**Kick-off: remote-controlled tracked mower for slopes**

Councils, fruit growers and contractors still cut banks and terraces with brushcutters, and people fall. Our dealers want a tracked mower that the operator steers by radio from safe ground. We plan 300 a year.

**What it must do**
- Cut a 550 mm swath. The operator sets the height from where he stands, from 40 mm or lower up to 140 mm or higher.
- Work on slopes to 30 degrees in every direction, and stay put there without power.
- Travel at 3 km/h or more on the level.
- Work up to six hours a day away from the mains, with stops of no more than ten minutes to replenish it.
- Obey the radio at 100 m. Loss of signal, or a stop button on the machine, stops travel and blade.

**Limits**
- The dealers' trailer takes 1,150 mm in length and 1,050 mm in width. Orchard wires limit the height to 700 mm, with the transmitter in the operator's hands.
- 210 kg ready to work, for the trailer's ramps.
- Any electrical system is 24 V, to suit the dealers' chargers and testers.
- ISO 5395 is our yardstick for thrown objects, foot protection and blade stopping.
- Wet grass, mud, dust, showers, hidden stones and stumps. Hitting a stump must not wreck expensive parts.
- A dealer changes the blade and tensions the tracks with hand tools. Parts that wear should come from trade suppliers where possible.

**Money and means**
Works cost should stay near 2,200 euros. We have welding, lathes, milling machines, sawing, laser cutting, press brakes, powder coating and an assembly hall. Outside firms supply castings, forgings, plastic and rubber mouldings, extrusions, gears, plating, circuit boards and the usual catalogue parts.

**Design reasoning**

**What 30 degrees asks**

I size everything at the mass limit. On 30 degrees, 210 kg pulls downhill with 210 x 9.81 x 0.5 = 1,030 N, or 515 N a track. That force sets the drives and the brakes. The trailer and the orchard wires set the layout.

Energy comes first. A blade that averages 2 kW needs 6 kWh for only half of the six-hour day. Sealed lead batteries hold about 40 Wh/kg, so they would weigh 150 kg; lithium would fit the mass but not the cost. Petrol refills in minutes. Hydrostatic travel would need a pump, a tank and hoses for about 1 kW at the tracks. I choose a petrol engine for the blade, and an alternator and batteries for electric travel and lift.

A deck ahead of the tracks would cut grass before they flatten it. But the tracks are 895 mm long and a deck adds about 570, which makes 1,465 against the 1,150 allowed. So the deck hangs between the tracks. From the centreline outward come 282 mm of deck room, the 3 mm deck wall, 12 mm of gap, a 3 mm chassis wall, 16 mm of gap and a 148 mm track: about 930 mm over both sides. The price is that the tracks press down uncut grass beside the swath, so passes must overlap.

**Tracks that hold and climb**

Each bought rubber track has 33 pitches of 62 mm and runs in a triangle, with the sprocket high at the rear. Ten teeth move it 620 mm a turn, an effective radius of 98.7 mm. Climbing therefore takes 515 x 0.0987 = 51 N m a sprocket. A 650 W motor at 3,000 rpm gives 2.07 N m. Through 30:1 planetary and spur gears at about 90 per cent, that is 56 N m. A worm box at about 70 per cent would give 43, too little. At 100 rpm the mower travels at 3.7 km/h.

A spring-applied brake of 2.5 N m on the motor's tail holds 2.5 x 30 = 75 N m without current. It has a hand release for towing.

For turning, the drive peaks at 110 N m, which is 1.1 kN of track pull. The sprocket sits 97 mm outside the gearbox's outer bearing, and the two output bearings are 35 mm apart. Overhung, it would load that bearing with 3.8 times the pull. So the 25 mm C45 shaft also runs in a flanged bearing on a folded 5 mm bracket.

Three equal wheels a side, 152 mm across, let one casting serve six places. Wheels and sprockets are sand cast steel, turned only at hubs, wheel rims and tooth tips. With all 210 kg on one side's three wheels, each carries 690 N. At peak pull the track can add 2 x 1.1 = 2.2 kN at an idler; its two sealed 6204 bearings bear about 6.5 kN each at rest. The axles are clamped across a 5 mm folded outer rail and a 3 mm inner rail. The end axles slide 30 mm in slots, pushed by M10 screws. I leave out a recoil spring to save cost, so a stone caught in the track meets only the rubber's give. Whether track and axles survive that stays open; if not, sprung tensioners must go in.

**Blade and engine rise together**

An engine fixed to the chassis would need a blade belt that follows the whole height travel. I bolt a 224 cc vertical-shaft engine to the deck and put the blade on its shaft. With the deck up, the tank's cap stands 527 mm above ground, which leaves room for a hatch below the 700 limit.

The deck hangs on four 131 mm cranks of 9.5 mm plate. Tie rods keep front and rear parallel. Two 1,500 N actuators with 100 mm stroke turn the front cranks through 59 degrees, and the cutting edge moves from 31 to 155 mm. The deck with its engine is estimated at 39 kg, so level cranks need 39 x 9.81 x 0.131 = 50 N m. One actuator has its shortest lever, 73 mm, with the deck up, and still gives 109 N m. One would lift the deck, but a 3 g jolt asks for 150. Two give 218, and their screws lock themselves.

A 25 x 3 mm torque tube keeps the actuators in step. If one pushes against the other at its best lever, 110 mm, the twist is 165 N m and the shear stress about 81 MPa.

The deck is 3 mm mild steel, laser cut, folded, rolled and welded, with crossed ribs against the engine's 50 Hz shake. Its skirt stays 6 mm below the lowest turning part, so the ground meets the skirt first. The front has a rubber curtain and a steel toe bar, whose front face stands 117 mm ahead of the blade's circle.

The blade is 4.8 mm wear steel. Clamping friction drives it, and two soft M6 bolts key it to its hub. On a stump they should shear at about 450 N m, an estimate to be tested, and the blade then slips. Two cheap bolts should be lost instead of a crankshaft, whose key must still be checked at that torque. The engine's flywheel brake stops the blade.

A cogged belt under the deck drives a 28 V, 40 A alternator at 112/71 of engine speed. A folded pan keeps grass off it.

**A shell without moulds**

A moulded shell might need 30,000 euros of tooling, or 100 euros a machine in the first year. Against a works cost of 2,200 I fold it from 1.5 mm sheet, between two flat 3 mm side plates that carry drives, deck and bay. Most sheet parts are powder coated. Axles, shafts and most pins are turned and zinc plated. The front-hinged hatch opens on two gas springs and has mesh openings to cool the engine. Rain comes in there too, so the electrics sit in a separate rear bay behind a bulkhead, with two fans and a filter on the intake.

**Current, cables and stopping**

Two 12 V, 20 Ah batteries in series make 24 V and 480 Wh. Climbing with both tracks takes 2 x 51 N m x 10.5 rad/s = 1.07 kW, or about 1.3 kW electrical. The alternator gives 1.12 kW and the batteries the rest, so a long climb drains them slowly. At full output the alternator also takes about 1.5 kW of the engine's 4.4, which slows cutting in heavy grass.

The stop button opens the supply to all relays. The contactor drops, the track brakes close, and the flywheel brake stops the engine. Loss of radio ramps travel down first, then does the same. The flat aerial sits outside the steel on the rear panel. Leads to the motors and the deck pass the bulkhead in rubber grommets. The deck's three leads hang in a loop between two clips, so the lift doesn't pull on them.

**Building and servicing**

The chassis is welded and coated whole. The gear motors go in through the hatch opening, then shafts, sprockets, brackets and wheels. Actuators and cranks follow. The deck is hung from below, and alternator and engine are lowered onto it through the hatch. Pulley, belt, guard and blade go on from underneath; tracks, electrics and hatch come last. The side plates end above the axle nuts, so a socket reaches them with the tracks on. The blade comes off with three bolts.

**Check against the brief**

- Swath 550 mm: met by the blade's 550 mm circle. Height 31 to 155 mm against 40 to 140: met, but set by eye, because the actuators report no position.
- Speed: met, 3.7 km/h against 3, at the motor's rated speed.
- 30 degrees: to be tested, as is the engine's lubrication at that angle. Its maker's tilt limit must cover 30 degrees, or the engine must change. The continuous 56 N m leaves only 5 above gravity's 51 for drag in the tracks. If drag proves higher, the gear ratio must rise, for which the speed leaves room, and with it the joint torque limit given below, as far as the weighed mass allows. I estimate that the mower tips at 42 degrees nose uphill and at 54 or more in other directions, and that its nose lifts on 30 degrees at 62 N m a sprocket with a mass of 165 kg, or at 70 with 185. The controller therefore ramps every start and must hold both sprockets together to 2 x 56 = 112 N m, in turns as well. That is 12 below the 2 x 62 = 124 at which the lighter mower's nose lifts. This joint limit isn't in the model yet: it has one for straight travel only, at 65 a sprocket, which would pass that point by 3 N m a sprocket, and the mower could rear up. The joint limit costs the short reserve for drag on a climb. It has to be checked against the weighed mass and proved on a tethered mower at 30 degrees.
- Holding without power: the brakes meet it on paper, 75 N m against 51; the tracks' grip on wet grass is to be tested.
- Six-hour day: to be tested for the batteries' balance. Refuelling takes minutes, but the tank holds only about 1.2 litres, so I expect a stop every hour or so. Whether each stays within ten minutes, with time for the engine to cool, is to be timed.
- Size: met, about 1,035 x 930 x 616 mm against 1,150 x 1,050 x 700.
- Mass: to be weighed. The working estimate is 165 kg, and adding up the pieces points nearer 185; both are under 210.
- 24 V: met by two 12 V batteries in series.
- Radio at 100 m, stopping on lost signal and by the button, ISO 5395, stumps, and mud, dust and showers: to be tested.
- Hand-tool service: met for blade and track tension, though the track covers must come off to reach the outer tension screws. Tracks, bearings, belt and actuators are bought parts; blade, wheels and sprockets are our own, so trade equivalents must still be sought.
- Cost: not costed; the parts list must be priced against 2,200 euros before release. The folded shell, the shared wheel casting, the bought drives and the missing recoil springs serve it.

design.py (build123d, millimetres) builds the pieces and their assembly, and ends with product, the parts list, where each made piece names the folder of its shop programs. Its other words: bodies: what moves as one, the first standing still; joins: how the copies of a body hold; joints: a tree, each at 0 in the pose drawn; stops: copies that meet at the end of a range; loops: pins that close a linkage; couples: gears, screws, belts and cables; rolls: how it runs on the floor; cables: drawn only; order: each copy with the way it comes from, and how far; show: about six seconds of the product at work; along: threaded on before the wire is fixed; yearly: how many are made in a year; spec: the ratings, loads, sizes and flows of such a product; drives: what moves each axis. Part 1 of 5:

FILE: design.py
"""Tracked remote-controlled slope mower, petrol-electric, 550 mm cut. X is forward, Y left, Z up."""
from functools import cache
from math import acos, atan2, cos, degrees, dist, hypot, pi, radians, sin, sqrt, tan

from build123d import *


RIGHT, LEFT = SIDES = (-1, 1)

# ---------------------------------------------------------------- stock
FOIL, SKIN, SHEET, WALL, PLATE, SLAB, BLOCK = 0.91, 1.52, 1.9, 3.04, 4.76, 7.94, 9.53  # steel gauges
BEND_R = {SKIN: 2, SHEET: 2, WALL: 3.5, PLATE: 5.5}  # inside radius for each gauge
CLEAR = {3: 3.4, 4: 4.5, 5: 5.5, 6: 6.6, 8: 9, 10: 11, 12: 13.5}  # clearance holes
PITCH = {3: 0.5, 4: 0.7, 5: 0.8, 6: 1, 8: 1.25, 10: 1.5, 12: 1.75, 16: 2}
CLINCH = {5: (6.4, 8.7, 2), 6: (8.7, 11, 4)}  # self-clinching nuts: shank, body, height
LEAD_IN = 1  # chamfer on shaft ends and bores
KEY_W, KEY_H, KEY_SUNK, KEYWAY_TOP = 8, 7, 4, 15.8  # DIN 6885 key on a 25 mm shaft
SHAFT_D, SHAFT_PLAY = 25, 0.02
END_PLATE_D = 33  # clamps the hubs on the 25 mm shafts

# ---------------------------------------------------------------- shell
SHELL_Y = 300  # outer face of the side plates
INNER_Y = SHELL_Y - WALL
SHOULDER, BROW, CHIN = (-12, 566), (731, 523), (845, 303)  # corners of the side plate: top rear, top front, nose tip
SIDE_FOOT = [(-188, 324), (-38, 234), (-35, 138), (662, 138), (665, 248), (709, 299)]  # its lower edge, which leaves the axle nuts open to a socket
SIDE_TAIL = [(-161, 508), (-177, 489)]
SIDE_CORNER_R = 4
TOW_HOLE, TOW_HOLE_D = (708, 318), 20
JIG_HOLES, JIG_HOLE_D = [(568, 505), (636, 497), (760, 331)], 5
FAN_AT, FAN_SIZE, FAN_DEPTH, FAN_PITCH = (-94, 413), 80, 25, 71.5  # 80 mm axial fan, screws on 71.5 square
FAN_FLANGE, FAN_BORE, FAN_HUB, FAN_BLADES, FAN_STRUT, FAN_SLEEVE = 4, 76.4, 35, 7, 3, 8
FILTER_T, FILTER_CELL, FILTER_BAR = 1.5, 8, 1  # before the intake fan
VENT_SLOTS, VENT_ROOT, VENT_TIP, VENT_EYE_D = 16, (18, 1.8), (35.5, 4.5), 5  # each slot: distance and radius of its two ends
BULKHEAD_AT, BULKHEAD_ANGLE = (-38, 266), 83.5  # rear face of the bulkhead at its lower tab
TABS, TAB_W, TAB_PLAY = (0, 238), 17, 0.2  # measured up the bulkhead
BULKHEAD_FOOT, BAY_LIP, BAY_DRAIN = 26, 26, 10
GROMMETS, GROMMET_HOLE, GROMMET_BORE, GROMMET_D, GROMMET_LIP = [(226, -228), (226, 228), (226, 40)], 30, 24, 37, 2.2
GROMMET_GROOVE, GROMMET_BARB, GROMMET_NOSE = 1.6, (33, 4), 28
COVER_LINE, COVER_TOP_Z, COVER_LIP, COVER_Y = [(-187, 325), (-176, 489), (-160, 507)], 570, 34, 296.4
COVER_SCREW_UP, COVER_SCREW_YS = 14, (-255, 0, 255)
LIP_SCREW_UP, LIP_SCREW_YS = 283, (-150, 150)
HOOK_YS, HOOK_W, HOOK_DROP, HOOK_L, HOOK_ANGLE, HOOK_SLOT = (-100, 100), 20, 38, 14, 45, (5.5, 22)  # the rear cover hangs on them while its screws are out
PANEL_ROW, PANEL_HOLE = 77, 22  # the controls' distance up the sloping panel; 22 mm panel holes
BUTTON_YS, METER_Y, DISC_D = (92, 14), 183, 26.5
AERIAL_Y, PLUG_Y, CHARGER_Y = DISC_YS = (-64, -142, -220)  # three dark discs: aerial, blank and charging socket
DISC_RISE, AERIAL_DEPTH, CHARGER_DEPTH = 3, 16, 26
METER_CUT, METER_BEZEL, METER_DEPTH = (30, 62), (34, 66), 22
RIM_AT, RIM_ANGLE, FACET_ANGLE = (20, 571), -2, 32
RIM_FRONT_X = 722
OPENING = [(40, 240), (665, 222)]  # x and half width of the hatch opening
OPENING_R = 20
NOSE_TIP, NOSE_LIP = (843, 304), 40
NOSE_VENTS, NOSE_VENT, NOSE_VENT_PITCH = (5, 3), (10, 130), (24, 160)
CHANNEL_X, CHANNEL_ZS, CHANNEL_LEG = -30, (178, 228), 24  # carries the rear flaps
TUBE_AT, TUBE_SIZE, TUBE_WALL = (785, 332), 30, 2  # front cross member
SILL_XS, SILL_SIZE = (0, 645), 40  # with the rear tube, a U that keeps the track beams from splaying
POST_X, POST_BAR, POST_TOP = 633, (16, 8), 318
WINDOW = [(411, 374), (520, 374), (570, 388), (744, 392), (744, 440), (690, 468), (530, 481), (411, 473)]  # for the actuator
WINDOW_R = 6
BOX_AT, BOX_L, BOX_H, BOX_TILT, BOX_DEPTHS = (581, 416), 349, 141, 3, (14, 48)  # wedge-shaped actuator cover
BOX_NOTCH_X, BOX_NOTCH = 75, (84, 14)  # for the lever
BOX_TABS, BOX_TAB = [(-115, -1), (148, -1), (148, 1)], (32, 24)  # place along the box, at its bottom or top
FLAP_YS, FLAP_W, FLAP_H, FLAP_T, FLAP_HEM, FLAP_HOLE_PITCH = (-208, -104, 0, 104, 208), 100, 112, 4, 14, 56
REAR_FLAP_Z, FLAP_STRIP_L = 198, 502

# ---------------------------------------------------------------- hatch
LID_AT, LID_ANGLE = (22, 584), 3.2  # rear edge of the hatch's top
LID_FRONT_X, LID_FRONT_Y = 590, 205
SKIRT_REAR, SKIRT_FRONT, SKIRT_LIFT = (13, 282), (690, 256), 3.5  # corners of its lower edge, and their height over the rim
VENT_X, VENT_L, VENT_YS, VENT_CORNER = 260, 396, (35, 162), (78, 73)  # the two mesh openings
MESH_L, MESH_YS, MESH_CELL, MESH_STRAND = 420, (12, 174), (28, 14), 2  # expanded metal, cut flat by laser
STUD_XS, STUD_YS, STUD_L = (VENT_X - 180, VENT_X + 180), (22, 152), 12
LATCH_AT, LATCH_FACE, LATCH_CUP, LATCH_RISE, LATCH_DEPTH = (65, 196), (88, 36), (80, 28), 2.5, 11
LATCH_PIN, LATCH_SWING = (-26, -3), 75
SEAL_H, SEAL_OUT, SEAL_IN, SEAL_LEAN = 10, 2.5, 10, 4.5
SEAL_SQUEEZE, SEAL_WALL = 1.3, 0.8  # a third of the hollow bulb under the hatch's edge
HINGE_YS, HINGE_L, HINGE_W, HINGE_T, HINGE_KNUCKLE, HINGE_PIN = (-160, 160), 60, 50, 2, 7, 3.5
HINGE_HOLES = [(16, -18), (16, 18)]
STRUT_BOLT, STRUT_BOLT_PITCH = (245, 203), 31
BRACKET_W, BRACKET_FOOT, BRACKET_DROP, BRACKET_HOLE = 48, 32, 26, 18
STRUT_ANCHOR_X, STRUT_OPEN, STRUT_BODY, STRUT_TUBE, STRUT_ROD, STRUT_EYE, STRUT_EYE_T = 525, 445, 215, 18, 8, 15, 9.6
RADIO_AT, RADIO_SIZE, RADIO_TOP = (28, -8), (42, 125, 129), 167
STICK_Y, STICK_Z, GIMBAL_D, STICK_L, SCREEN, SCREEN_Z, KNOB_AT = 33, 93, 50, 32, (58, 36), 30, (133, 42)
RADIO_SEAM_X, RADIO_RIBS, RADIO_RIB_PITCH, RADIO_SOCKET, RADIO_KEY, RADIO_KEY_Y, RADIO_SWITCH = 10, 4, 9, (2, 50), (8, 7, 1.5), 41, (14, 50)

# ---------------------------------------------------------------- undercarriage
TRACK_Y, TRACK_W, TRACK_T, TRACK_LINKS, TRACK_PITCH, LUG_H = 390, 148, 14, 33, 62, 18
LAND_H, LAND_W = 7, 44  # the raised path inside the track, on which wheels and sprocket run
WHEEL_R, SPROCKET_R, SPROCKET_TEETH = 76, 86, 10
AXLE_Z = WHEEL_R + LAND_H + TRACK_T + LUG_H
AXLE_XS = (33, 365, 698)  # rear idler, road wheel, front idler
SPROCKET_AT = (133, 300)
TRACK_LOOP = [(AXLE_XS[0], AXLE_Z, WHEEL_R + LAND_H), (AXLE_XS[2], AXLE_Z, WHEEL_R + LAND_H), (*SPROCKET_AT, SPROCKET_R + LAND_H)]
LUG_ROOT = [(-14, 3), (14, 3), (15, 26), (27, 38), (27, 74), (-27, 74), (-27, 38), (-15, 26)]  # along and across the track
LUG_CROWN = [(-6, 9), (6, 9), (7, 32), (16, 43), (16, 63), (-16, 63), (-16, 43), (-7, 32)]
LUG_DIMPLE, TRACK_SEAM = (16, 12, 7), (2, 0.8)  # the mould's seams, along the tread's middle and both edges: width and height
HORN_Y, HORN_ROOT, HORN_TIP, HORN_H = 29, (28, 16), (11, 9), 24
POCKET_MOUTH, POCKET_FLOOR, POCKET_DEPTH, MUD_GROOVE = (40, 20), (22, 20), 18, 8  # between the steel cores, for a sprocket tooth; soil leaves by a groove to each side
RIM_W, RIM_T, WEB_T, HUB_D, HUB_ZS, CAST_DRAFT, CAST_FILLET = 38, 6, 7, 62, (30, 25), 2, 3  # wheel; its hub stands out so far, inward and outward
WEB_HOLES, WHEEL_HOLES, SPROCKET_HOLES = 5, (50, 30), (52, 36)  # cast holes: their count; distance and diameter
HUB_GRIP_D, HUB_GRIP_L, HUB_LIP_D = 56, 9, 41
BEARING_BORE, BEARING_D, BEARING_W, BEARING_RING = 20, 47, 14, 28.6  # 6204-2RS
BEARING_SEAT = BEARING_D - 0.02  # N7: the outer ring turns with its load
CIRCLIP_GROOVE, CIRCLIP_T, CIRCLIP_SLOT = 49.5, 1.75, 2  # DIN 472, 47 x 1.75
SPACER_D, SPACER_BORE, SPACER_L = 27, 20.5, 10
AXLE_WASHER = (21, 37, 3)  # ISO 7089, M20: one on each face of each rail spreads the clamp over the slot
RAIL_GAP = 2 * BEARING_W + 3 * SPACER_L + 2 * AXLE_WASHER[2]  # as clamped: the rails are welded on gauge blocks 0.5 wider, and the axle nuts draw them in
RAIL_IN, RAIL_OUT = TRACK_Y - RAIL_GAP / 2 - WALL, TRACK_Y + RAIL_GAP / 2 + PLATE  # outer faces of the beam's two rails
RAIL_R, AXLE_SLOT, AXLE_TRAVEL = 32, 20.4, 30
BEAM_TOP, BEAM_XS, BEAM_SHELF_XS, WHEEL_SLOT = 158, (126, 602), (0, 660), (150, 43)
GUSSET_XS, GUSSET_H = (155, 575), 42
MUD_SLOT_XS, MUD_SLOT_W = [(170, 325), (405, 560)], 26  # in rails and shelves
AXLE_HEX, AXLE_HEAD, AXLE_THREAD, AXLE_THREAD_L, AXLE_PLAY = 30, 16, 16, 30, 0.01
COLLAR_BORES, COLLAR_DEPTH = (20.2, 17), 10  # under the axle nut, as wide and as high as the axle's head
AXLE_SHANK = RAIL_OUT - RAIL_IN + 2 * AXLE_WASHER[2] + COLLAR_DEPTH - 2
ADJUSTER_L, ADJUSTER_LUG, ADJUSTER_OUT, ADJUSTER_GAP = 60, (25, 30), 13, 25  # M10 track tensioners, one at each end of an idler's axle, with room for a socket
TOOTH_H, TOOTH_ROOT, TOOTH_TIP, TOOTH_R, SPROCKET_W = 16, 26, 16, 3, 16
SPROCKET_RIM_R, SPROCKET_HUB_D, SPROCKET_HUB = 78, 48, (12, 24)  # the hub stands out so far, outward and inward
SPROCKET_GRIP_D, SPROCKET_GRIP_L = 44, 12
UCFL_L, UCFL_W, UCFL_BOLTS, UCFL_HOLE, UCFL_FLANGE, UCFL_HUB = 130, 68, 99, 16, 14, 27  # flanged bearing unit UCFL205
UCFL_MID, UCFL_SEAT, UCFL_OUTER_W, UCFL_RING, UCFL_RING_ZS = 16, 52, 17, 33.7, (1.7, 35.8)
STAY_Y = TRACK_Y + SPROCKET_HUB[0] + UCFL_RING_ZS[1]  # inner face of the bearing bracket
STAY_R, STAY_FOOT_XS, STAY_TOE_Y, STAY_HOLE, STAY_BOLTS = 66, (126, 236), 372, 42, [(150, 390), (212, 390)]
STAY_WINDOW, STAY_WINDOW_D = (163, 216), 44
SHAFT_ENDS, SHAFT_COLLAR_D, SHAFT_COLLAR_FROM = (256, STAY_Y - 2.5), 32, 305
SHAFT_KEY_L, SHAFT_KEY_YS, SHAFT_TAP_DEPTH = 32, (280, 385), 26
TRACK_COVER_Y = 456
TRACK_COVER = [(27, 117, 61), (695, 117, 61), (127, 285, 85)]  # centres and radii of its three corners
TRACK_COVER_BOLTS, STANDOFF_D, STANDOFF_TAP_DEPTH = [(112, 95), (597, 95), (294, 276)], 16, 18
GRILLE_AT, GRILLE_PITCH, GRILLE_ROWS, GRILLE_RISE = (80, 220.5), (14.7, 21.5), (15, 16, 16, 17), 0.78
GRILLE_SIZES = (8, 10, 12, 14, 17, 19, 21, 21, 21, 17, 14, 14, 14, 12, 8, 8, 8)  # each column's triangles

# ---------------------------------------------------------------- gear motor
MOTOR_RISE, CAP_D, CAP_T, CAP_RIM, CAP_SCREW_R, OUTPUT_BOSS_D = 64, 126, 6, (6, 1.5), 50, 62
GEARBOX_RS, GEARBOX_LS, GEARBOX_BOLTS, GEARBOX_BOSS_D = (62, 66), (46, 76), [(-50, -42), (50, -42), (-66, 22), (66, 22)], 22
PLANET_RATIO, SPUR_RATIO, SUN_D, PLANETS = 7.5, 4, 14, 3
SPUR_ZS, CARRIER_ZS, PLANET_ZS = (10, 32), (46, 52), (52, 70)
OUTPUT_HUB_D, OUTPUT_BEARING, SMALL_BEARING = 35, (35, 55, 10), (15, 32, 9)  # 6907 and 6002
MOTOR_D, MOTOR_L, MOTOR_SHIELD, STATOR_D, ROTOR_D, STACK_L, MOTOR_FINS = 108, 100, 12, 96, 50, 52, 20
BRAKE_D, BRAKE_L, BRAKE_PCD, BRAKE_BORE, BRAKE_FLANGE, BRAKE_DISC = 87, 42.3, 72, 14, 6, 6
BRAKE_HUB, BRAKE_HUB_L, BRAKE_KEY, BRAKE_KEYWAY, BRAKE_SLEEVE = 24, 18, 5, 2.3, 8
BRAKE_BAND, BRAKE_YOKE, BRAKE_YOKE_Z, BRAKE_LEVER = (1.2, 11), (3, 8), 17, (6, 95)  # dust seal and hand release
BRAKE_Z = GEARBOX_LS[1] + MOTOR_L

# ---------------------------------------------------------------- deck lift
PIVOT_XS, PIVOT_Z = (390, 650), 340  # rear and front cranks
ARM_L, ARM_RISE, LEVER_L, LEVER_LEAN, TIE_ARM_L, TIE_LEAN = 131, 12, 110, 46, 55, 28  # with the deck up
CRANK_HUB_R, CRANK_END_R, LEVER_HUB_R = 22, 14, 20
CRANK_Y = 281.2  # outer face of the cranks, where the 10 x 30 shoulder screws through the rods' eyes seat
BOSS_YS, BOSS_D, BOSS_NECK_D = (281.5, 301.5), 50, 32  # its flange spreads the crank's moment in the wall
PIVOT_BUSH, LINK_BUSH = (20, 23, 21.5, 30, 1.5), (12, 14, 9, 20, 1)  # flanged bushes: bore, outside, length, flange, its thickness
LEVER_Y = BOSS_YS[1] + PIVOT_BUSH[4] + 0.1  # inner face of the levers
PIN_HEAD_D, PIN_THREAD, PIN_THREAD_L, RUNNING_PLAY = 28, 12, 27, 0.06
PIN_FLATS = (24, 6)  # for a 24 spanner, on the sides of the rear pivots' heads: across and high
LINK_HEX, LINK_HEAD, LINK_JOURNAL, LINK_THREAD = 17, 5, 9.3, 8
DECK_JOURNAL, DECK_FLOAT, LUG_SLOT = 12, 1.5, (4, 14.2)  # the deck floats across on its pins, and lengthwise in its rear lugs' slots
TIE_W = 28
BAR_D, BAR_WALL, BAR_VENT = 25, 3, 5  # tube for crossbar and toe bar
CROSSBAR_R, CROSSBAR_SCREW_PITCH, EAR_RS, SHIM = 60, 54, (18, 12), (8.4, 16, 1.6)  # along the front cranks' levers; the shims are chosen to suit the welded width
EYE_Y, EYE_PIN, EYE_W = 292, 10, 19.6  # the actuators' plane and pins
RAM_SHUT, RAM_STROKE, RAM_PIN_Z = 205, 100, 402
RAM_ROD, RAM_TUBE, RAM_MOTOR, RAM_OFFSET, RAM_GEAR, RAM_CAN = 20, 33, 34, 38, (14, 44), 58
RAM_BRACKET_XS, RAM_BRACKET_H = (-104, -68, -32, 11), 28  # from the actuator's pin
RAM_CHEEK_ZS, RAM_CHEEK_W, RAM_CHEEK_STEP = (-58, -38, -22, 11), 23, 2.2  # the fork's outer half, from the actuator's pin
CROSSBAR_Y = CRANK_Y - BLOCK - SHIM[2] - PLATE  # the ends of its tube

# ---------------------------------------------------------------- deck, drawn fully up
BLADE_X, BLADE_Z, BLADE_SWEEP, BLADE_W = 410, 155, 550, 60
BLADE_EDGE_FROM, BLADE_BEVEL, WING_XS, WING_W, WING_ANGLE, WING_R = 150, 30, (170, 266), 30, 25, 15
DECK_Z, DECK_R, DECK_SKIRT_Z, DECK_XS, SKIRT_TAIL = 250, 282, 145, (225, 752), 24
DECK_LIP, CURTAIN_Z, DECK_CORNER_R = 55, 228, 12
CURTAIN_W, CURTAIN_H = 2 * DECK_R - 1, 105  # from cheek to cheek, and too short to fold back into the blade
TOE_BAR_AT, TOE_R = (790, 163), 18  # keeps feet and stumps from curtain and blade
RIB_XS, RIB_Y, RIB_H, RIB_ENDS, RIB_TOE = (283, 543), 127, 36, (160, 742), (60, 6)  # they lift the deck's first mode to twice the engine's 50 Hz
CHEEK = [(756, DECK_Z - DECK_LIP), (756, 249), (750, 264), (712, 282), (672, DECK_Z)]
CHEEK_HOLE, CHEEK_HOLE_D = (741, 248), 8
LUG_FOOT, LUG_R, LUG_WINDOW = 64, 16, (32, 14, 8)  # the window's distance from foot and pin, and its two radii
LUG_TAB = 24  # locates a lug in the deck top
LUG_Y = CRANK_Y - BLOCK - LINK_BUSH[4] - DECK_FLOAT  # outer face of the deck's lugs
ENGINE_PCD, ENGINE_PILOT, CRANK_END, CRANK_SHOULDER, CRANK_KEY_L, CRANK_KEY_Z = 203, 70, -80, -10, 50, -42  # SAE three-bolt base
BELT_Z, BELT_L, BELT_W, BELT_H, BELT_ABOVE, BELT_ANGLE = 226, 740, 13, 8, 3.3, 34  # AX 710 cogged V-belt, in A grooves to ISO 4183
PULLEY_DS, PULLEY_W, GROOVE_DEPTH, PULLEY_HUB_D = (112, 71), 20, 12, 44
BLADE_HUB_D, BLADE_FLANGE_D, BLADE_FLANGE_T, BLADE_SPIGOT_D, HUB_RECESS = 44, 82, 12, 40, 7
SHEAR_BOLT, SHEAR_BOLT_PITCH = (6, 16), 68  # two of class 4.8 key the clamped blade to its hub, and shear at about 450 N m
RETAINER_D, RETAINER_LIP, RETAINER_PLAY, RETAINER_POCKET = 50, 4, 0.5, (26, 5.5)  # it stays off the floor of the hub's recess; the hub bolt's head lies in its pocket
RETAINER_RELIEF = (2, 0.3)  # at the root of its spigot, so that the blade lies flat on the lip: wide and deep
ALTERNATOR_D, ALTERNATOR_H, ALTERNATOR_EAR_Y, ALTERNATOR_EAR_T, ALTERNATOR_SHAFT, BELT_TRAVEL = 120, 130, 80, 12, 17, (-10, 16)
GUARD_FRONT_X, GUARD_Y, GUARD_Z, GUARD_EAR, GUARD_BOLT_XS, GUARD_PLAY = 545, 66, 211.5, (40, 24), (250, 510), 1.5
EXHAUST_AT, EXHAUST_D, EXHAUST_WALL, EXHAUST_RUNS, EXHAUST_R, EXHAUST_DIP = (205, 120, 95), 25, 1.5, (40, 40), 50, 30  # its mouth lies over the deck, and blows out between the deck's lip and the nose
EXHAUST_BOLTS, EXHAUST_FLANGE_RS = 46, (19, 9)

# ---------------------------------------------------------------- electrics
BATTERY, BATTERY_X, BATTERY_YS = (77, 181, 167), -80, (-90.7, 90.7)  # 12 V 20 Ah sealed lead-acid block
TRAY_Z, TRAY_X, TRAY_TOP, TRAY_Y = 296, -129, 462, 246
POST_AT, POST_H, POST_HOLE = (16, 72), 12, 24  # the batteries' terminals, and the holes round them
PAD_L, PAD_T, PAD_SQUEEZE, SLEEVE = 100, 3, 0.5, (6, 16, 170)  # rubber lining in the batteries' cap, and hose on its bolts: blocks that are 2 over size fit too
CLAMP_W, CLAMP_H, CLAMP_BOLT_Y, CLAMP_L = BATTERY[0] + 2 * (PAD_T - PAD_SQUEEZE), 20, 189, 402
DRIVER_AT, DRIVER_SIZE, DRIVER_HOLES = (102, -140), (100, 200, 40), (80, 186)  # up the tray's wall, and across
BOARD_AT, BOARD_SIZE, BOARD_T, BOARD_STANDOFF, BOARD_HOLE_D = (107, 38), (140, 100), 1.6, 10, 3.2
BOARD_HOLES = [(a * 65, b * 45) for a in SIDES for b in SIDES] + [(-2, 30)]  # the fifth is under the row of sockets
STANDOFF_HOLE = 4.2  # for M3 self-clinching standoffs
CONTACTOR_AT, FUSE_AT, RECEIVER_AT, UNIT_HOLES, UNIT_FOOT = (98, 138), (98, 185), (98, 226), 72, 3
FUSE_WAYS = {"drive": (-11, 32), "battery": (11, 32), "board": (-11, 16), "alternator": (11, 16)}  # the fuse box's terminals: across, and out from the tray
CLIP_WALL, CLIP_LEGS, CLIP_WIDE, CLIP_REACH = 2.3, 1.6, 14.4, {5: 11.5, 12: 13.5}  # P-clips: band with lining; from the bundle to the screw
BAY_CLIP_UP, RIM_CLIP_BOLT = 95, (280, 245)
CABLE_POST_AT, CABLE_POST_W, CABLE_POST_H = (141, 60), 20, 150  # its inner face, and the height of its clip over the deck
PLUG_ROW = ["left fan", "left brake", "contactor", "meter", "stop", "start", "supply", "engine", "left actuator", "right actuator", "right brake", "right fan"]
PLUG_ROW_Y, PLUG_PITCH, PLUG_SHIFT = 41, 10, {"supply": -1}  # the widest socket stands off its place in the row
BOARD_PLUGS = {"receiver": (-64, -19), "driver": (62, 14), **{name: ((k - (len(PLUG_ROW) - 1) / 2) * PLUG_PITCH + PLUG_SHIFT.get(name, 0), PLUG_ROW_Y) for k, name in enumerate(PLUG_ROW)}}


# ---------------------------------------------------------------- places that follow from the sizes
def sloped(at, angle):
    """The plane through the point (x, z) whose own x axis rises by angle; its y is the mower's."""
    a = radians(angle)
    return Plane((at[0], 0, at[1]), (cos(a), 0, sin(a)), (-sin(a), 0, cos(a)))


def toward(at, length, angle):
    return at[0] + length * cos(radians(angle)), at[1] + length * sin(radians(angle))


def rise(a, b):
    return degrees(atan2(b[1] - a[1], b[0] - a[0]))


def height(at, angle, x):
    return at[1] + (x - at[0]) * tan(radians(angle))


def reach(at, angle, z):
    return at[0] + (z - at[1]) / tan(radians(angle))


def spot(plane, *local):
    return plane.from_local_coords(Vector(*local))


def xz(point):
    return point.X, point.Z


def rim_edge(x):
    """Half width of the top frame's flat, where its side facet begins."""
    return INNER_Y - (height(RIM_AT, RIM_ANGLE, x) - height(SHOULDER, rise(SHOULDER, BROW), x)) / tan(radians(FACET_ANGLE))


def skirt_point(x, y):
    return Vector(x, y, height(RIM_AT, RIM_ANGLE, x) + SKIRT_LIFT)


def belt_centres():
    big, small = PULLEY_DS
    straight = BELT_L - pi * (big + small) / 2
    return round((straight + sqrt(straight ** 2 - 2 * (big - small) ** 2)) / 4, 1)


RIM, LID, BULKHEAD = sloped(RIM_AT, RIM_ANGLE), sloped(LID_AT, LID_ANGLE), sloped(BULKHEAD_AT, BULKHEAD_ANGLE)
COVER_TOP = (reach(BULKHEAD_AT, BULKHEAD_ANGLE, COVER_TOP_Z), COVER_TOP_Z)
BACK, PANEL = sloped(COVER_LINE[0], rise(*COVER_LINE[:2])), sloped(COVER_LINE[2], rise(COVER_LINE[2], COVER_TOP))
NOSE_TOP = (RIM_FRONT_X, height(RIM_AT, RIM_ANGLE, RIM_FRONT_X) - SKIN)
NOSE = sloped(NOSE_TOP, rise(NOSE_TOP, NOSE_TIP))
TRAY_WALL = sloped((TRAY_X, TRAY_Z), 90)
LID_FRONT = (LID_FRONT_X, height(LID_AT, LID_ANGLE, LID_FRONT_X))
BONNET_ANGLE = rise(LID_FRONT, xz(skirt_point(*SKIRT_FRONT)))  # the hatch's front facet
BONNET_TOE = toward(xz(skirt_point(*SKIRT_FRONT)), SKIRT_LIFT * cos(radians(RIM_ANGLE)) / sin(radians(RIM_ANGLE - BONNET_ANGLE)), BONNET_ANGLE)
HINGE_AT = toward(BONNET_TOE, HINGE_KNUCKLE / 2 / cos(radians(RIM_ANGLE - BONNET_ANGLE) / 2), 90 + (RIM_ANGLE + BONNET_ANGLE) / 2)
RIM_LEAF = sloped(HINGE_AT, RIM_ANGLE).offset(-HINGE_KNUCKLE / 2)  # the faces that the hinges' leaves lie on
LID_LEAF = sloped(HINGE_AT, BONNET_ANGLE).offset(-HINGE_KNUCKLE / 2)
STRUT_LEG_Y = STRUT_BOLT[1] + BRACKET_HOLE - WALL  # the brackets' faces that the gas springs lie against
STRUT_HEAD = xz(spot(LID, STRUT_BOLT[0], 0, -SKIN - BRACKET_DROP))
STRUT_FOOT = xz(spot(RIM, STRUT_ANCHOR_X, 0, -SKIN - BRACKET_DROP))
STRUT_SHUT = dist(STRUT_HEAD, STRUT_FOOT)
REAR_PIVOT, FRONT_PIVOT = PIVOTS = [(x, PIVOT_Z) for x in PIVOT_XS]
ARM_END, LEVER_END, TIE_END = toward((0, 0), ARM_L, 180 - ARM_RISE), toward((0, 0), LEVER_L, 90 - LEVER_LEAN), toward((0, 0), TIE_ARM_L, 270 - TIE_LEAN)
DECK_PINS = [(x + ARM_END[0], z + ARM_END[1]) for x, z in PIVOTS]
TIE_PINS = [(x + TIE_END[0], z + TIE_END[1]) for x, z in PIVOTS]
RAM_EYE, CROSSBAR_AT = (toward(FRONT_PIVOT, r, 90 - LEVER_LEAN) for r in (LEVER_L, CROSSBAR_R))
CROSSBAR_HOLES = [toward((0, 0), CROSSBAR_R + way * CROSSBAR_SCREW_PITCH / 2, 90 - LEVER_LEAN) for way in SIDES]
RAM_PIN = (RAM_EYE[0] - sqrt((RAM_SHUT + RAM_STROKE) ** 2 - (RAM_EYE[1] - RAM_PIN_Z) ** 2), RAM_PIN_Z)
RAM_SEAT_Y = SHELL_Y + RAM_CHEEK_STEP + WALL + 0.2 - 25  # the bracket's face, under a 10 x 25 shoulder screw
ALTERNATOR_X = BLADE_X - belt_centres()
ENGINE_BOLTS = [toward((0, 0), ENGINE_PCD / 2, a) for a in (0, 120, 240)]
BOX = sloped(BOX_AT, BOX_TILT)
BOX_SCREWS = [xz(spot(BOX, x, 0, way * (BOX_H / 2 - SKIN - BOX_TAB[1] / 2))) for x, way in BOX_TABS]
FAN_SCREWS = [(FAN_AT[0] + a * FAN_PITCH / 2, FAN_AT[1] + b * FAN_PITCH / 2) for a in SIDES for b in SIDES]
GEARBOX_SCREWS = [(SPROCKET_AT[0] + x, SPROCKET_AT[1] + z) for x, z in GEARBOX_BOLTS]
MOTOR_AT = (SPROCKET_AT[0], SPROCKET_AT[1] + MOTOR_RISE)
BRAKE_SCREWS = [toward((0, 0), BRAKE_PCD / 2, a) for a in (90, 210, 330)]
FLAP_BOLT_YS = [y + way * FLAP_HOLE_PITCH / 2 for y in FLAP_YS for way in SIDES]
STRUT_BOLTS = [(STRUT_BOLT[0] + way * STRUT_BOLT_PITCH / 2, side * STRUT_BOLT[1]) for side in SIDES for way in SIDES]
STUDS = [(x, side * y) for side in SIDES for x in STUD_XS for y in STUD_YS]
RIM_HINGE_SCREWS = [(x, at + y) for at in HINGE_YS for x, y in HINGE_HOLES]
LID_HINGE_SCREWS = [(-x, y) for x, y in RIM_HINGE_SCREWS]
GUARD_BOLTS = [(x, side * (GUARD_Y + GUARD_EAR[1] - 10)) for x in GUARD_BOLT_XS for side in SIDES]
DRIVER_SCREWS = [(DRIVER_AT[0] + a * DRIVER_HOLES[0] / 2, DRIVER_AT[1] + b * DRIVER_HOLES[1] / 2) for a in SIDES for b in SIDES]
UNIT_SCREWS = [(up + a * UNIT_HOLES / 2, y) for up, y in (CONTACTOR_AT, FUSE_AT, RECEIVER_AT) for a in SIDES]
BOARD_SCREWS = [(BOARD_AT[0] + y, BOARD_AT[1] - x) for x, y in BOARD_HOLES]
BAY_CLIP_BOLT = (BAY_CLIP_UP, GROMMETS[2][1] - CLIP_REACH[12])
ADJUSTERS = [(AXLE_XS[0], 1), (AXLE_XS[2], -1)]  # each end axle, and the side from which its screws push
RAIL_FACES = [(RAIL_OUT, 1), (RAIL_IN, -1)]  # and the way that each looks
HOOK_UP = dist(BULKHEAD_AT, COVER_TOP) - HOOK_DROP  # the hooks' knees, measured up the bulkhead

LOW, HIGH = (Align.CENTER, Align.CENTER, Align.MIN), (Align.CENTER, Align.CENTER, Align.MAX)


# ================================================================ sketches and sheet-metal features
def side_view(y):
    """The plane at y in which a sketch's x and y are the mower's x and z."""
    return Plane.XZ.offset(-y)


def strip(line, t, plane=Plane.XZ, r=None):
    """Section of a folded sheet: one face follows the line, the metal lies to its left."""
    r = r or BEND_R[t]
    points = [Vector(p) for p in line]
    ways = [(b - a).normalized() for a, b in zip(points, points[1:])]
    left = [Vector(-w.Y, w.X) for w in ways]
    other = [points[0] + left[0] * t, *(p + (m + n) * (t / (1 + m.dot(n))) for p, m, n in zip(points[1:], left, left[1:])), points[-1] + left[-1] * t]
    with BuildSketch(plane) as section:
        Polygon(*points, *other[::-1], align=None)
        for p, q, u, v in zip(points[1:], other[1:], ways, ways[1:]):
            inside, outside = (q, p) if u.cross(v).Z > 0 else (p, q)
            fillet(section.vertices().sort_by_distance(outside)[0], r + t)
            fillet(section.vertices().sort_by_distance(inside)[0], r)
    return section.sketch


def pan(base, flanges, t):
    """A sheet with flanges folded down from its edges. base: the corners of its outer face, anticlockwise;
    flanges: for an edge's number, the further corners of that flange's outer face."""
    r, base, count = BEND_R[t], [Vector(p) for p in base], len(base)
    up = (base[1] - base[0]).cross(base[2] - base[1]).normalized()
    along = [(base[(i + 1) % count] - base[i]).normalized() for i in range(count)]
    out = [edge.cross(up) for edge in along]
    angle = {i: atan2(-(Vector(c[0]) - base[i]).dot(up), (Vector(c[0]) - base[i]).dot(out[i])) for i, c in flanges.items()}
    setback = [(r + t) * tan(angle.get(i, 0) / 2) for i in range(count)]
    flat = [base[i] - along[i - 1] * (setback[i] / along[i - 1].dot(out[i])) - along[i] * (setback[i - 1] / along[i].dot(out[i - 1])) for i in range(count)]
    with BuildPart() as sheet:
        extrude(Face(Wire.make_polygon(flat)), t, -up)
        for i, corners in flanges.items():
            beside = [angle.get((i + k) % count, 0) for k in (-1, 1)]
            gaps = [along[i] * way * (t * sin(a) + 0.3) * bool(a) for a, way in zip(beside, (1, -1))]  # corner seams
            a, b = flat[i] + gaps[0] * 0.5, flat[(i + 1) % count] + gaps[1] * 0.5
            hinge = Axis(a - up * (r + t), along[i])
            revolve(Face(Wire.make_polygon([a, b, b - up * t, a - up * t])), hinge, degrees(angle[i]))
            face_up = up * cos(angle[i]) + out[i] * sin(angle[i])
            a, b = (p + (face_up - up) * (r + t) for p in (a, b))
            rim = [Vector(c) + gap for c, gap in zip(corners, gaps)]
            extrude(Face(Wire.make_polygon([a, *(p - face_up * (p - a).dot(face_up) for p in rim), b])), t, -face_up)
    return sheet.part


def run_angles(circles):
    """The outward direction of each straight run of a band round circles (x, y, r), anticlockwise."""
    return [rise(a, b) - degrees(acos((a[2] - b[2]) / dist(a[:2], b[:2]))) for a, b in zip(circles, circles[1:] + circles[:1])]


def band_line(circles, grow=0):
    angles = run_angles(circles)
    with BuildLine() as line:
        for k, (x, y, r) in enumerate(circles):
            turn = (angles[k] - angles[k - 1]) % 360
            following = circles[(k + 1) % len(circles)]
            ThreePointArc(*(toward((x, y), r + grow, angles[k - 1] + turn * share) for share in (0, 0.5, 1)))
            Line(toward((x, y), r + grow, angles[k]), toward(following, following[2] + grow, angles[k]))
    return line.wire()


def band(circles, grow=0):
    """The area inside a band drawn round circles (x, y, r)."""
    return Face(band_line(circles, grow))


def turned(profile):
    """Half section (radius, z) of a round piece."""
    with BuildSketch(Plane.XZ) as section:
        Polygon(*profile, align=None)
    return section.sketch


def hexagon(across, z0, z1, both=True):
    """A hexagon with turned-off corners."""
    corner, drop = across / sqrt(3) + 0.01, 0.0447 * across
    with BuildPart() as prism:
        with BuildSketch(Plane.XY.offset(z0)):
            RegularPolygon(across / 2, 6, major_radius=False)
        extrude(amount=z1 - z0)
        foot = [(across / 2 - 0.01, z0), (corner, z0 + drop)] if both else [(corner, z0)]
        revolve(turned([(0, z0), *foot, (corner, z1 - drop), (across / 2 - 0.01, z1), (0, z1)]), Axis.Z, mode=Mode.INTERSECT)
    return prism.part


def keyway(z0, z1):
    """The slot for the key in a 25 mm bore, toward +x."""
    with BuildPart() as slot:
        with Locations((KEYWAY_TOP / 2, 0, z0)):
            Box(KEYWAY_TOP, KEY_W, z1 - z0, align=LOW)
    return slot.part


def key_seat(z, length):
    """The pocket for a key in a 25 mm shaft, toward +x."""
    with BuildPart() as seat:
        with BuildSketch(Plane.YZ.offset(SHAFT_D / 2 - KEY_SUNK)):
            with Locations((0, z)):
                SlotOverall(length, KEY_W, rotation=90)
        extrude(amount=KEY_H)
    return seat.part


def tapped(d, depth):
    """A blind tapped hole down from z = 0, with its deeper core hole and the drill's point."""
    core, floor = (d - PITCH[d]) / 2, -depth - 3 * PITCH[d]
    with BuildPart() as hole:
        revolve(turned([(0, 0), (0, floor - 0.6 * core), (core, floor), (core, -depth), (d / 2, -depth), (d / 2, 0)]), Axis.Z)
    return hole.part


# ================================================================ chassis and shell
def make_side_plate():
    with BuildPart() as plate:
        with BuildSketch(Plane.XZ) as outline:
            Polygon(*SIDE_FOOT, CHIN, BROW, SHOULDER, *SIDE_TAIL, align=None)
            fillet(outline.vertices().filter_by(lambda v: v.Y < BROW[1]), SIDE_CORNER_R)
            with BuildSketch(mode=Mode.SUBTRACT) as window:
                Polygon(*WINDOW, align=None)
                fillet(window.vertices(), WINDOW_R)
            with Locations(FAN_AT):
                Circle(VENT_EYE_D / 2, mode=Mode.SUBTRACT)
                with PolarLocations(0, VENT_SLOTS):
                    add(band([(VENT_ROOT[0], 0, VENT_ROOT[1]), (VENT_TIP[0], 0, VENT_TIP[1])]), mode=Mode.SUBTRACT)
            with Locations([xz(spot(BULKHEAD, up, 0, -SKIN / 2)) for up in TABS]):
                Rectangle(TAB_W + 2 * TAB_PLAY, WALL, rotation=BULKHEAD_ANGLE, mode=Mode.SUBTRACT)
            holes = [([MOTOR_AT], CAP_D + 1), ([SPROCKET_AT], OUTPUT_BOSS_D + 1), (GEARBOX_SCREWS, CLEAR[8]), (FAN_SCREWS, CLEAR[4]),
                     (PIVOTS, BOSS_NECK_D + 0.3), (BOX_SCREWS, CLEAR[6]), ([TOW_HOLE], TOW_HOLE_D), (JIG_HOLES, JIG_HOLE_D)]
            for places, d in holes:
                with Locations(places):
                    Circle(d / 2, mode=Mode.SUBTRACT)
        extrude(amount=WALL / 2, both=True)
    return plate.part


def make_rear_bay():
    """Bulkhead and floor of the battery bay, folded from one sheet."""
    top_z = height(RIM_AT, RIM_ANGLE, COVER_TOP[0]) - SKIN
    top, foot = (reach(BULKHEAD_AT, BULKHEAD_ANGLE, top_z), top_z), toward(BULKHEAD_AT, -BULKHEAD_FOOT, BULKHEAD_ANGLE)
    length = dist(BULKHEAD_AT, top)
    heel, lip = (xz(spot(BACK, up, 0, -2 * SKIN)) for up in (3, BAY_LIP))
    with BuildPart() as bay:
        extrude(strip([top, foot, heel, lip], SKIN), INNER_Y, both=True)
        fold = [toward(foot, BAY_DRAIN, BULKHEAD_ANGLE), foot, toward(foot, BAY_DRAIN, rise(foot, heel))]
        for side in SIDES:
            extrude(strip(fold, SKIN, side_view(side * INNER_Y)), BAY_DRAIN, both=True, mode=Mode.SUBTRACT)  # drains at its lowest corners
        with BuildSketch(BULKHEAD):
            with Locations([(up, side * (INNER_Y + 0.5)) for up in TABS for side in SIDES]):
                Rectangle(TAB_W, WALL)
        extrude(amount=-SKIN)
        with BuildSketch(BULKHEAD):
            edge = rim_edge(top[0]) - 1
            Polygon((length, edge), (length, SHELL_Y), (length - (SHELL_Y - edge) * tan(radians(FACET_ANGLE)), SHELL_Y), align=None)  # under the facet
            mirror(about=Plane.XZ)
            with Locations(GROMMETS):
                Circle(GROMMET_HOLE / 2)
            with Locations([(LIP_SCREW_UP, y) for y in LIP_SCREW_YS]):
                Circle(CLEAR[5] / 2)
            with Locations([(HOOK_UP + BEND_R[SKIN] - 0.2, y) for y in HOOK_YS]):
                Rectangle(*HOOK_SLOT, align=(Align.MAX, Align.CENTER))
            with Locations(BAY_CLIP_BOLT):
                Circle(CLINCH[5][0] / 2)
        extrude(amount=-SKIN, mode=Mode.SUBTRACT)
        with Locations(BACK.offset(-SKIN)), Locations([(COVER_SCREW_UP, y) for y in COVER_SCREW_YS]):
            Hole(CLINCH[5][0] / 2, SKIN)
    return bay.part


def make_battery_tray():
    front = reach(BULKHEAD_AT, BULKHEAD_ANGLE, TRAY_Z)
    with BuildPart() as tray:
        extrude(strip([(TRAY_X, TRAY_TOP), (TRAY_X, TRAY_Z), (front, TRAY_Z)], SHEET), TRAY_Y, both=True)
        with Locations(((front + TRAY_X) / 2 + 5, 0, TRAY_Z)):
            Box(front - TRAY_X - 10, 2 * INNER_Y, SHEET, align=LOW)  # its floor reaches the side plates
        with Locations([(BATTERY_X, side * CLAMP_BOLT_Y, TRAY_Z + SHEET) for side in SIDES]):
            Hole(CLINCH[6][0] / 2, SHEET)
        with Locations(TRAY_WALL):
            with Locations(DRIVER_SCREWS + UNIT_SCREWS):
                Hole(CLINCH[5][0] / 2, SHEET)
            with Locations(BOARD_SCREWS):
                Hole(STANDOFF_HOLE / 2, SHEET)
    return tray.part


def make_rear_channel():
    low, high = CHANNEL_ZS
    toe = CHANNEL_X + CHANNEL_LEG
    with BuildPart() as channel:
        extrude(strip([(toe, high), (CHANNEL_X, high), (CHANNEL_X, low), (toe, low)], SHEET), INNER_Y, both=True)
        with Locations(sloped((CHANNEL_X, REAR_FLAP_Z), 90)), Locations([(0, y) for y in FLAP_BOLT_YS]):
            Hole(CLINCH[6][0] / 2, SHEET)
    return channel.part


def square_tube(size, length, plane):
    with BuildPart() as tube:
        with BuildSketch(plane):
            RectangleRounded(size, size, 2 * TUBE_WALL)
            RectangleRounded(size - 2 * TUBE_WALL, size - 2 * TUBE_WALL, TUBE_WALL, mode=Mode.SUBTRACT)
        extrude(amount=length / 2, both=True)
    return tube.part


def cross_tube(size):
    with BuildPart() as tube:
        add(square_tube(size, 2 * INNER_Y, Plane.XZ))
        with Locations((0, 0, -size / 2)):
            Hole(5 / 2, TUBE_WALL)  # vent and drain
    return tube.part


def make_front_tube():
    return cross_tube(TUBE_SIZE)


def make_rear_tube():
    return cross_tube(SILL_SIZE)


def make_sill():
    return square_tube(SILL_SIZE, SILL_XS[1] - SILL_XS[0], Plane.YZ)


def make_post():
    with BuildPart() as post:
        Box(*POST_BAR, POST_TOP - BEAM_TOP - SILL_SIZE, align=LOW)
    return post.part


def make_top_frame():
    """The rim that the hatch shuts on, with a facet down to each side plate."""
    rear, front = COVER_TOP[0], RIM_FRONT_X
    flat = lambda x, side: (x, side * rim_edge(x), height(RIM_AT, RIM_ANGLE, x))
    low = lambda x, side: (x, side * INNER_Y, height(SHOULDER, rise(SHOULDER, BROW), x))
    with BuildPart() as frame:
        add(pan([flat(rear, RIGHT), flat(front, RIGHT), flat(front, LEFT), flat(rear, LEFT)],
                {0: [low(rear + 1, RIGHT), low(BROW[0], RIGHT)], 2: [low(BROW[0], LEFT), low(rear + 1, LEFT)]}, SKIN))
        with BuildSketch(RIM) as opening:
            half = [(x - RIM_AT[0], y) for x, y in OPENING]
            Polygon(*[(x, -y) for x, y in half], *half[::-1], align=None)
            fillet(opening.vertices(), OPENING_R)
        extrude(amount=-SKIN, mode=Mode.SUBTRACT)
        with Locations(RIM_LEAF), Locations(RIM_HINGE_SCREWS):
            Hole(CLINCH[5][0] / 2, 2 * SKIN)
        with Locations(RIM), Locations([(RIM_CLIP_BOLT[0], side * RIM_CLIP_BOLT[1]) for side in SIDES]):
            Hole(CLINCH[5][0] / 2, SKIN)
    return frame.part


def make_nose():
    edge, drop = rim_edge(RIM_FRONT_X) - 1, dist(NOSE_TOP, BROW) + 2
    with BuildPart() as nose:
        extrude(strip([(NOSE_TIP[0] - NOSE_LIP, NOSE_TIP[1]), NOSE_TIP, NOSE_TOP], SKIN), INNER_Y, both=True)
        with BuildSketch(NOSE):
            Polygon((0, edge), (drop, INNER_Y), (0, INNER_Y), align=None)  # under the facet
            mirror(about=Plane.XZ)
            with Locations((dist(NOSE_TOP, NOSE_TIP) / 2 - NOSE_VENT_PITCH[0], 0)), GridLocations(*NOSE_VENT_PITCH, *NOSE_VENTS):
                SlotOverall(NOSE_VENT[1], NOSE_VENT[0], rotation=90)
        extrude(amount=-SKIN, mode=Mode.SUBTRACT)
    return nose.part


def make_rear_cover():
    """Control panel and back of the battery bay."""
    lip, knee = (toward(COVER_TOP, -drop, BULKHEAD_ANGLE) for drop in (COVER_LIP, HOOK_DROP))
    with BuildPart() as cover:
        extrude(strip([lip, COVER_TOP, *COVER_LINE[::-1]], SKIN), COVER_Y, both=True)
        for y in HOOK_YS:
            extrude(strip([toward(knee, -HOOK_L, BULKHEAD_ANGLE + HOOK_ANGLE), knee, toward(lip, 1, BULKHEAD_ANGLE)], SKIN, side_view(y)), HOOK_W / 2, both=True)
        with BuildSketch(PANEL):
            with Locations([(PANEL_ROW, y) for y in BUTTON_YS + DISC_YS]):
                Circle(PANEL_HOLE / 2 + 0.1)
            with Locations((PANEL_ROW, METER_Y)):
                Rectangle(METER_CUT[0] + 0.3, METER_CUT[1] + 0.3)
        extrude(amount=-SKIN, mode=Mode.SUBTRACT)
        with Locations(BACK), Locations([(COVER_SCREW_UP, y) for y in COVER_SCREW_YS]):
            Hole(CLEAR[5] / 2, SKIN)
        with Locations(BULKHEAD), Locations([(LIP_SCREW_UP, y) for y in LIP_SCREW_YS]):
            Hole(CLINCH[5][0] / 2, SKIN)
    return cover.part


def make_right_box():
    """Cover over actuator and lever; it stands on y = 0."""
    x, z = BOX_L / 2, BOX_H / 2
    face = [(-x, -BOX_DEPTHS[0], -z), (x, -BOX_DEPTHS[1], -z), (x, -BOX_DEPTHS[1], z), (-x, -BOX_DEPTHS[0], z)]
    foot = [(a, 0, c) for a, _, c in face]
    with BuildPart() as box:
        add(pan(face, {i: [foot[i], foot[(i + 1) % 4]] for i in range(4)}, SKIN))
        split(bisect_by=Plane.XZ)
        with BuildSketch(Plane.XY.offset(-z)):
            with Locations((BOX_NOTCH_X, 0)):
                RectangleRounded(BOX_NOTCH[0], 2 * BOX_NOTCH[1], 4)
        extrude(amount=SKIN, mode=Mode.SUBTRACT)
    return box.part


def make_left_box():
    with BuildPart() as box:
        add(mirror(make_right_box(), Plane.XZ, mode=Mode.PRIVATE))
    return box.part


def make_box_tab():
    """Welded on its inner face only: the other lies flat on the side plate."""
    with BuildPart() as tab:
        with BuildSketch(Plane.XZ):
            RectangleRounded(*BOX_TAB, 2)
            Circle(CLINCH[6][0] / 2, mode=Mode.SUBTRACT)
        extrude(amount=WALL / 2, both=True)
    return tab.part


def hanging_rubber(wide, tall, holes):
    """Hangs down its own -x from its bolts."""
    with BuildPart() as rubber:
        with BuildSketch():
            with Locations((FLAP_HEM - tall / 2, 0)):
                RectangleRounded(tall, wide, 4)
            with Locations([(0, y) for y in holes]):
                Circle(CLEAR[6] / 2, mode=Mode.SUBTRACT)
        extrude(amount=FLAP_T)
    return rubber.part


def make_flap():
    return hanging_rubber(FLAP_W, FLAP_H, [way * FLAP_HOLE_PITCH / 2 for way in SIDES])


def make_curtain():
    return hanging_rubber(CURTAIN_W, CURTAIN_H, FLAP_BOLT_YS)


def make_flap_strip():
    """Clamps the rear flaps, or the curtain."""
    with BuildPart() as bar:
        with BuildSketch():
            RectangleRounded(2 * FLAP_HEM, FLAP_STRIP_L, 2)
            with Locations([(0, y) for y in FLAP_BOLT_YS]):
                Circle(CLEAR[6] / 2, mode=Mode.SUBTRACT)
        extrude(amount=SHEET)
    return bar.part


def make_battery_clamp():
    """Cap over both batteries, which it holds through two rubber pads."""
    x, y = CLAMP_W / 2, BATTERY_YS[1]
    with BuildPart() as clamp:
        extrude(strip([(-x, -CLAMP_H), (-x, 0), (x, 0), (x, -CLAMP_H)], SKIN), CLAMP_L / 2, both=True)
        with BuildSketch():
            with GridLocations(0, 2 * CLAMP_BOLT_Y, 1, 2):
                Circle(CLEAR[6] / 2)
            with Locations((POST_AT[0], 0)):
                SlotCenterToCenter(2 * (y - POST_AT[1]), POST_HOLE, rotation=90)
                with GridLocations(0, 2 * (y + POST_AT[1]), 1, 2):
                    Circle(POST_HOLE / 2)
        extrude(amount=SKIN, mode=Mode.SUBTRACT)
    return clamp.part

def make_control_board():
    with BuildPart() as board:
        with BuildSketch():
            Rectangle(*BOARD_SIZE)
            with Locations(BOARD_HOLES):
                Circle(BOARD_HOLE_D / 2, mode=Mode.SUBTRACT)
        extrude(amount=BOARD_T)
    return board.part


# ================================================================ hatch
def vent_outline(side=LEFT):
    """One mesh opening, about its middle in x."""
    (inner, outer), (cut_x, cut_y), x = VENT_YS, VENT_CORNER, VENT_L / 2
    return [(a, side * b) for a, b in [(-x, inner), (x, inner), (x, outer - cut_y), (x - cut_x, outer), (cut_x - x, outer), (-x, outer - cut_y)]][::side]


@cache
def make_hatch():
    rear_low, front_low, front = skirt_point(*SKIRT_REAR), skirt_point(*SKIRT_FRONT), Vector(LID_FRONT[0], LID_FRONT_Y, LID_FRONT[1])
    facet = (front_low - rear_low).cross(front - rear_low)
    rear = Vector(LID_AT[0], 0, LID_AT[1])
    rear += Vector(0, (rear_low - rear).dot(facet) / facet.Y, 0)  # the side facet is one flat
    other = lambda p: Vector(p.X, -p.Y, p.Z)
    top, low = [other(rear), other(front), front, rear], [other(rear_low), other(front_low), front_low, rear_low]
    with BuildPart() as hatch:
        add(pan(top, {i: [low[i], low[(i + 1) % 4]] for i in range(4)}, SKIN))
        with BuildSketch(LID):
            for side in SIDES:
                with Locations((VENT_X, 0)):
                    Polygon(*vent_outline(side), align=None)
                with Locations((LATCH_AT[0], side * LATCH_AT[1])):
                    Rectangle(LATCH_CUP[0] + 0.3, LATCH_CUP[1] + 0.3)
            with Locations(STRUT_BOLTS):
                Circle(CLEAR[5] / 2)
        extrude(amount=-SKIN, mode=Mode.SUBTRACT)
        with Locations(LID_LEAF), Locations(LID_HINGE_SCREWS):
            Hole(CLINCH[5][0] / 2, 2 * SKIN)
    return hatch.part


def make_mesh():
    (long, wide), (inner, outer), (cut_x, cut_y) = MESH_CELL, VENT_YS, VENT_CORNER
    share = 1 - MESH_STRAND * hypot(long, wide) / (long * wide)
    cells = [(i * long / 2, inner + j * wide / 2) for i in range(-14, 15) for j in range(19) if (i + j) % 2 == 0]
    cells = [(x, y) for x, y in cells if (VENT_L / 2 - abs(x)) / cut_x + (outer - y) / cut_y > 0.95 and abs(x) < VENT_L / 2 - 4]
    with BuildPart() as mesh:
        with BuildSketch():
            with Locations((0, sum(MESH_YS) / 2)):
                RectangleRounded(MESH_L, MESH_YS[1] - MESH_YS[0], 4)
            with Locations(cells):
                Polygon((-share * long / 2, 0), (0, -share * wide / 2), (share * long / 2, 0), (0, share * wide / 2), align=None, mode=Mode.SUBTRACT)
            with Locations([(x - VENT_X, y) for x in STUD_XS for y in STUD_YS]):
                Circle(8 / 2, mode=Mode.SUBTRACT)
        extrude(amount=-FOIL)
    return mesh.part


def make_strut_bracket():
    """Its foot lies under z = 0, toward -y; its leg hangs down at y = 0."""
    with BuildPart() as bracket:
        extrude(strip([(0, -BRACKET_DROP - 11), (0, 0), (-BRACKET_FOOT, 0)], WALL, Plane.YZ), BRACKET_W / 2, both=True)
        chamfer(bracket.edges().filter_by(Axis.Y).group_by(Axis.Z)[0], 14)
        with Locations((0, -BRACKET_HOLE)), GridLocations(STRUT_BOLT_PITCH, 0, 2, 1):
            Hole(CLINCH[5][0] / 2, WALL)
        with Locations(Plane.XZ), Locations((0, -BRACKET_DROP)):
            Hole(6.1 / 2, WALL)
    return bracket.part


# ================================================================ undercarriage
def mud_slots(y):
    with BuildSketch() as slots:
        for start, end in MUD_SLOT_XS:
            with Locations(((start + end) / 2, y)):
                SlotOverall(end - start, MUD_SLOT_W)
    return slots.sketch


def rail():
    """Outline of a beam's rail, with the three axle holes."""
    with BuildSketch() as outline:
        with Locations(((AXLE_XS[0] + AXLE_XS[2]) / 2, AXLE_Z)):
            SlotCenterToCenter(AXLE_XS[2] - AXLE_XS[0] + AXLE_TRAVEL, 2 * RAIL_R)
        with Locations([(x, AXLE_Z) for x, _ in ADJUSTERS]):
            SlotCenterToCenter(AXLE_TRAVEL, AXLE_SLOT, mode=Mode.SUBTRACT)
        with Locations((AXLE_XS[1], AXLE_Z)):
            Circle(AXLE_SLOT / 2, mode=Mode.SUBTRACT)
        add(mud_slots(AXLE_Z), mode=Mode.SUBTRACT)
    return outline.sketch


def make_left_beam():
    """Shelf from the side plate out round the road wheel, folded down into the outer rail."""
    shelf_y = RAIL_IN + WALL
    with BuildPart() as beam:
        extrude(strip([(RAIL_OUT, AXLE_Z + RAIL_R - 1), (RAIL_OUT, BEAM_TOP), (SHELL_Y, BEAM_TOP)], PLATE, Plane.YZ.offset(BEAM_XS[0])), BEAM_XS[1] - BEAM_XS[0], (1, 0, 0))
        with BuildSketch(side_view(RAIL_OUT)):
            add(rail())
        extrude(amount=PLATE)
        with Locations((sum(BEAM_SHELF_XS) / 2, (SHELL_Y + shelf_y) / 2, BEAM_TOP)):
            Box(BEAM_SHELF_XS[1] - BEAM_SHELF_XS[0], shelf_y - SHELL_Y, PLATE, align=HIGH)
        with BuildSketch(Plane.XY.offset(BEAM_TOP)):
            with Locations((AXLE_XS[1], TRACK_Y)):
                RectangleRounded(*WHEEL_SLOT, 8)
            add(mud_slots((SHELL_Y + RAIL_IN) / 2))
            with Locations(STAY_BOLTS):
                Circle(CLEAR[8] / 2)
        extrude(amount=-PLATE, mode=Mode.SUBTRACT)
    return beam.part


def make_right_beam():
    with BuildPart() as beam:
        add(mirror(make_left_beam(), Plane.XZ, mode=Mode.PRIVATE))
    return beam.part


def make_inner_rail():
    with BuildPart() as plate:
        with BuildSketch(Plane.XZ):
            add(rail())
            with Locations((BEAM_SHELF_XS[0] + RAIL_R, BEAM_TOP - PLATE)):
                Rectangle(BEAM_SHELF_XS[1] - BEAM_SHELF_XS[0] - RAIL_R, 10, align=(Align.MIN, Align.MAX))
        extrude(amount=WALL / 2, both=True)
    return plate.part


def make_gusset():
    """Under the shelf, from the side plate at -y to the inner rail."""
    half, heel = (RAIL_IN - SHELL_Y) / 2, SIDE_FOOT[2][1] - BEAM_TOP + PLATE
    with BuildPart() as gusset:
        with BuildSketch(Plane.YZ) as outline:
            Polygon((-half, 0), (-half, heel), (half / 2, -GUSSET_H), (half, -GUSSET_H), (half, 0), align=None)
            chamfer(outline.vertices().group_by(Axis.Y)[-1], 5)  # room for the beam's welds
        extrude(amount=PLATE / 2, both=True)
    return gusset.part


def make_adjuster_lug():
    """Stands on z = 0; the screw runs along x."""
    with BuildPart() as lug:
        with BuildSketch(Plane.YZ) as outline:
            Rectangle(ADJUSTER_LUG[1], ADJUSTER_LUG[0], align=(Align.CENTER, Align.MIN))
            fillet(outline.vertices().group_by(Axis.Y)[-1], 8)
            with Locations((0, ADJUSTER_OUT)):
                Circle(10 / 2, mode=Mode.SUBTRACT)  # tapped M10
        extrude(amount=BLOCK / 2, both=True)
    return lug.part


def standoff(length):
    with BuildPart() as post:
        Cylinder(STANDOFF_D / 2, length, align=HIGH)
        chamfer(post.edges().group_by(Axis.Z)[-1], LEAD_IN / 2)
        add(tapped(8, STANDOFF_TAP_DEPTH), mode=Mode.SUBTRACT)
    return post.part


def make_short_standoff():
    return standoff(TRACK_COVER_Y - SHEET - RAIL_OUT)


def make_long_standoff():
    return standoff(TRACK_COVER_Y - SHEET - SHELL_Y)


def make_track_cover():
    with BuildPart() as cover:
        with BuildSketch(Plane.XZ):
            add(band(TRACK_COVER))
            for row, count in enumerate(GRILLE_ROWS):
                for column, size in enumerate(GRILLE_SIZES[:count]):
                    size, tall = min(size, 17) if row == 3 else size, 1 if (row + column) % 2 == 0 else -1
                    with Locations((GRILLE_AT[0] + column * GRILLE_PITCH[0], GRILLE_AT[1] - row * GRILLE_PITCH[1] - tall * GRILLE_PITCH[1] / 7)):
                        h = tall * size * GRILLE_RISE / 3
                        Polygon(*[(-size / 2, -h), (size / 2, -h), (0, 2 * h)][::tall], align=None, mode=Mode.SUBTRACT)
            with Locations(TRACK_COVER_BOLTS):
                Circle(CLEAR[8] / 2, mode=Mode.SUBTRACT)
        extrude(amount=SHEET / 2, both=True)
    return cover.part


def cast_disc(hub_r, hub_zs, rim_rs, rim_w, holes):
    """A wheel as cast: hub, web and rim, drafted from the middle plane."""
    slope, web = tan(radians(CAST_DRAFT)), WEB_T / 2
    half = lambda way, z: [(0, way * z), (hub_r - slope * (z - web), way * z), (hub_r, way * web), (rim_rs[0], way * web),
                           (rim_rs[0] + slope * (rim_w / 2 - web), way * rim_w / 2), (rim_rs[1] - slope * rim_w / 2, way * rim_w / 2)]
    with BuildPart() as disc:
        with BuildSketch(Plane.XZ) as section:
            Polygon(*half(-1, hub_zs[0]), (rim_rs[1], 0), *half(1, hub_zs[1])[::-1], align=None)
            fillet(section.vertices().filter_by(lambda v: abs(abs(v.Y) - web) < 0.01), CAST_FILLET)
        revolve(axis=Axis.Z)
        with BuildPart(mode=Mode.PRIVATE) as hole:
            revolve(turned([(0, -WEB_T), (holes[1] / 2 + slope * WEB_T, -WEB_T), (holes[1] / 2, 0), (holes[1] / 2 + slope * WEB_T, WEB_T), (0, WEB_T)]), Axis.Z)
        with PolarLocations(holes[0], WEB_HOLES, 180 / WEB_HOLES):
            add(hole.part, mode=Mode.SUBTRACT)
    return disc.part
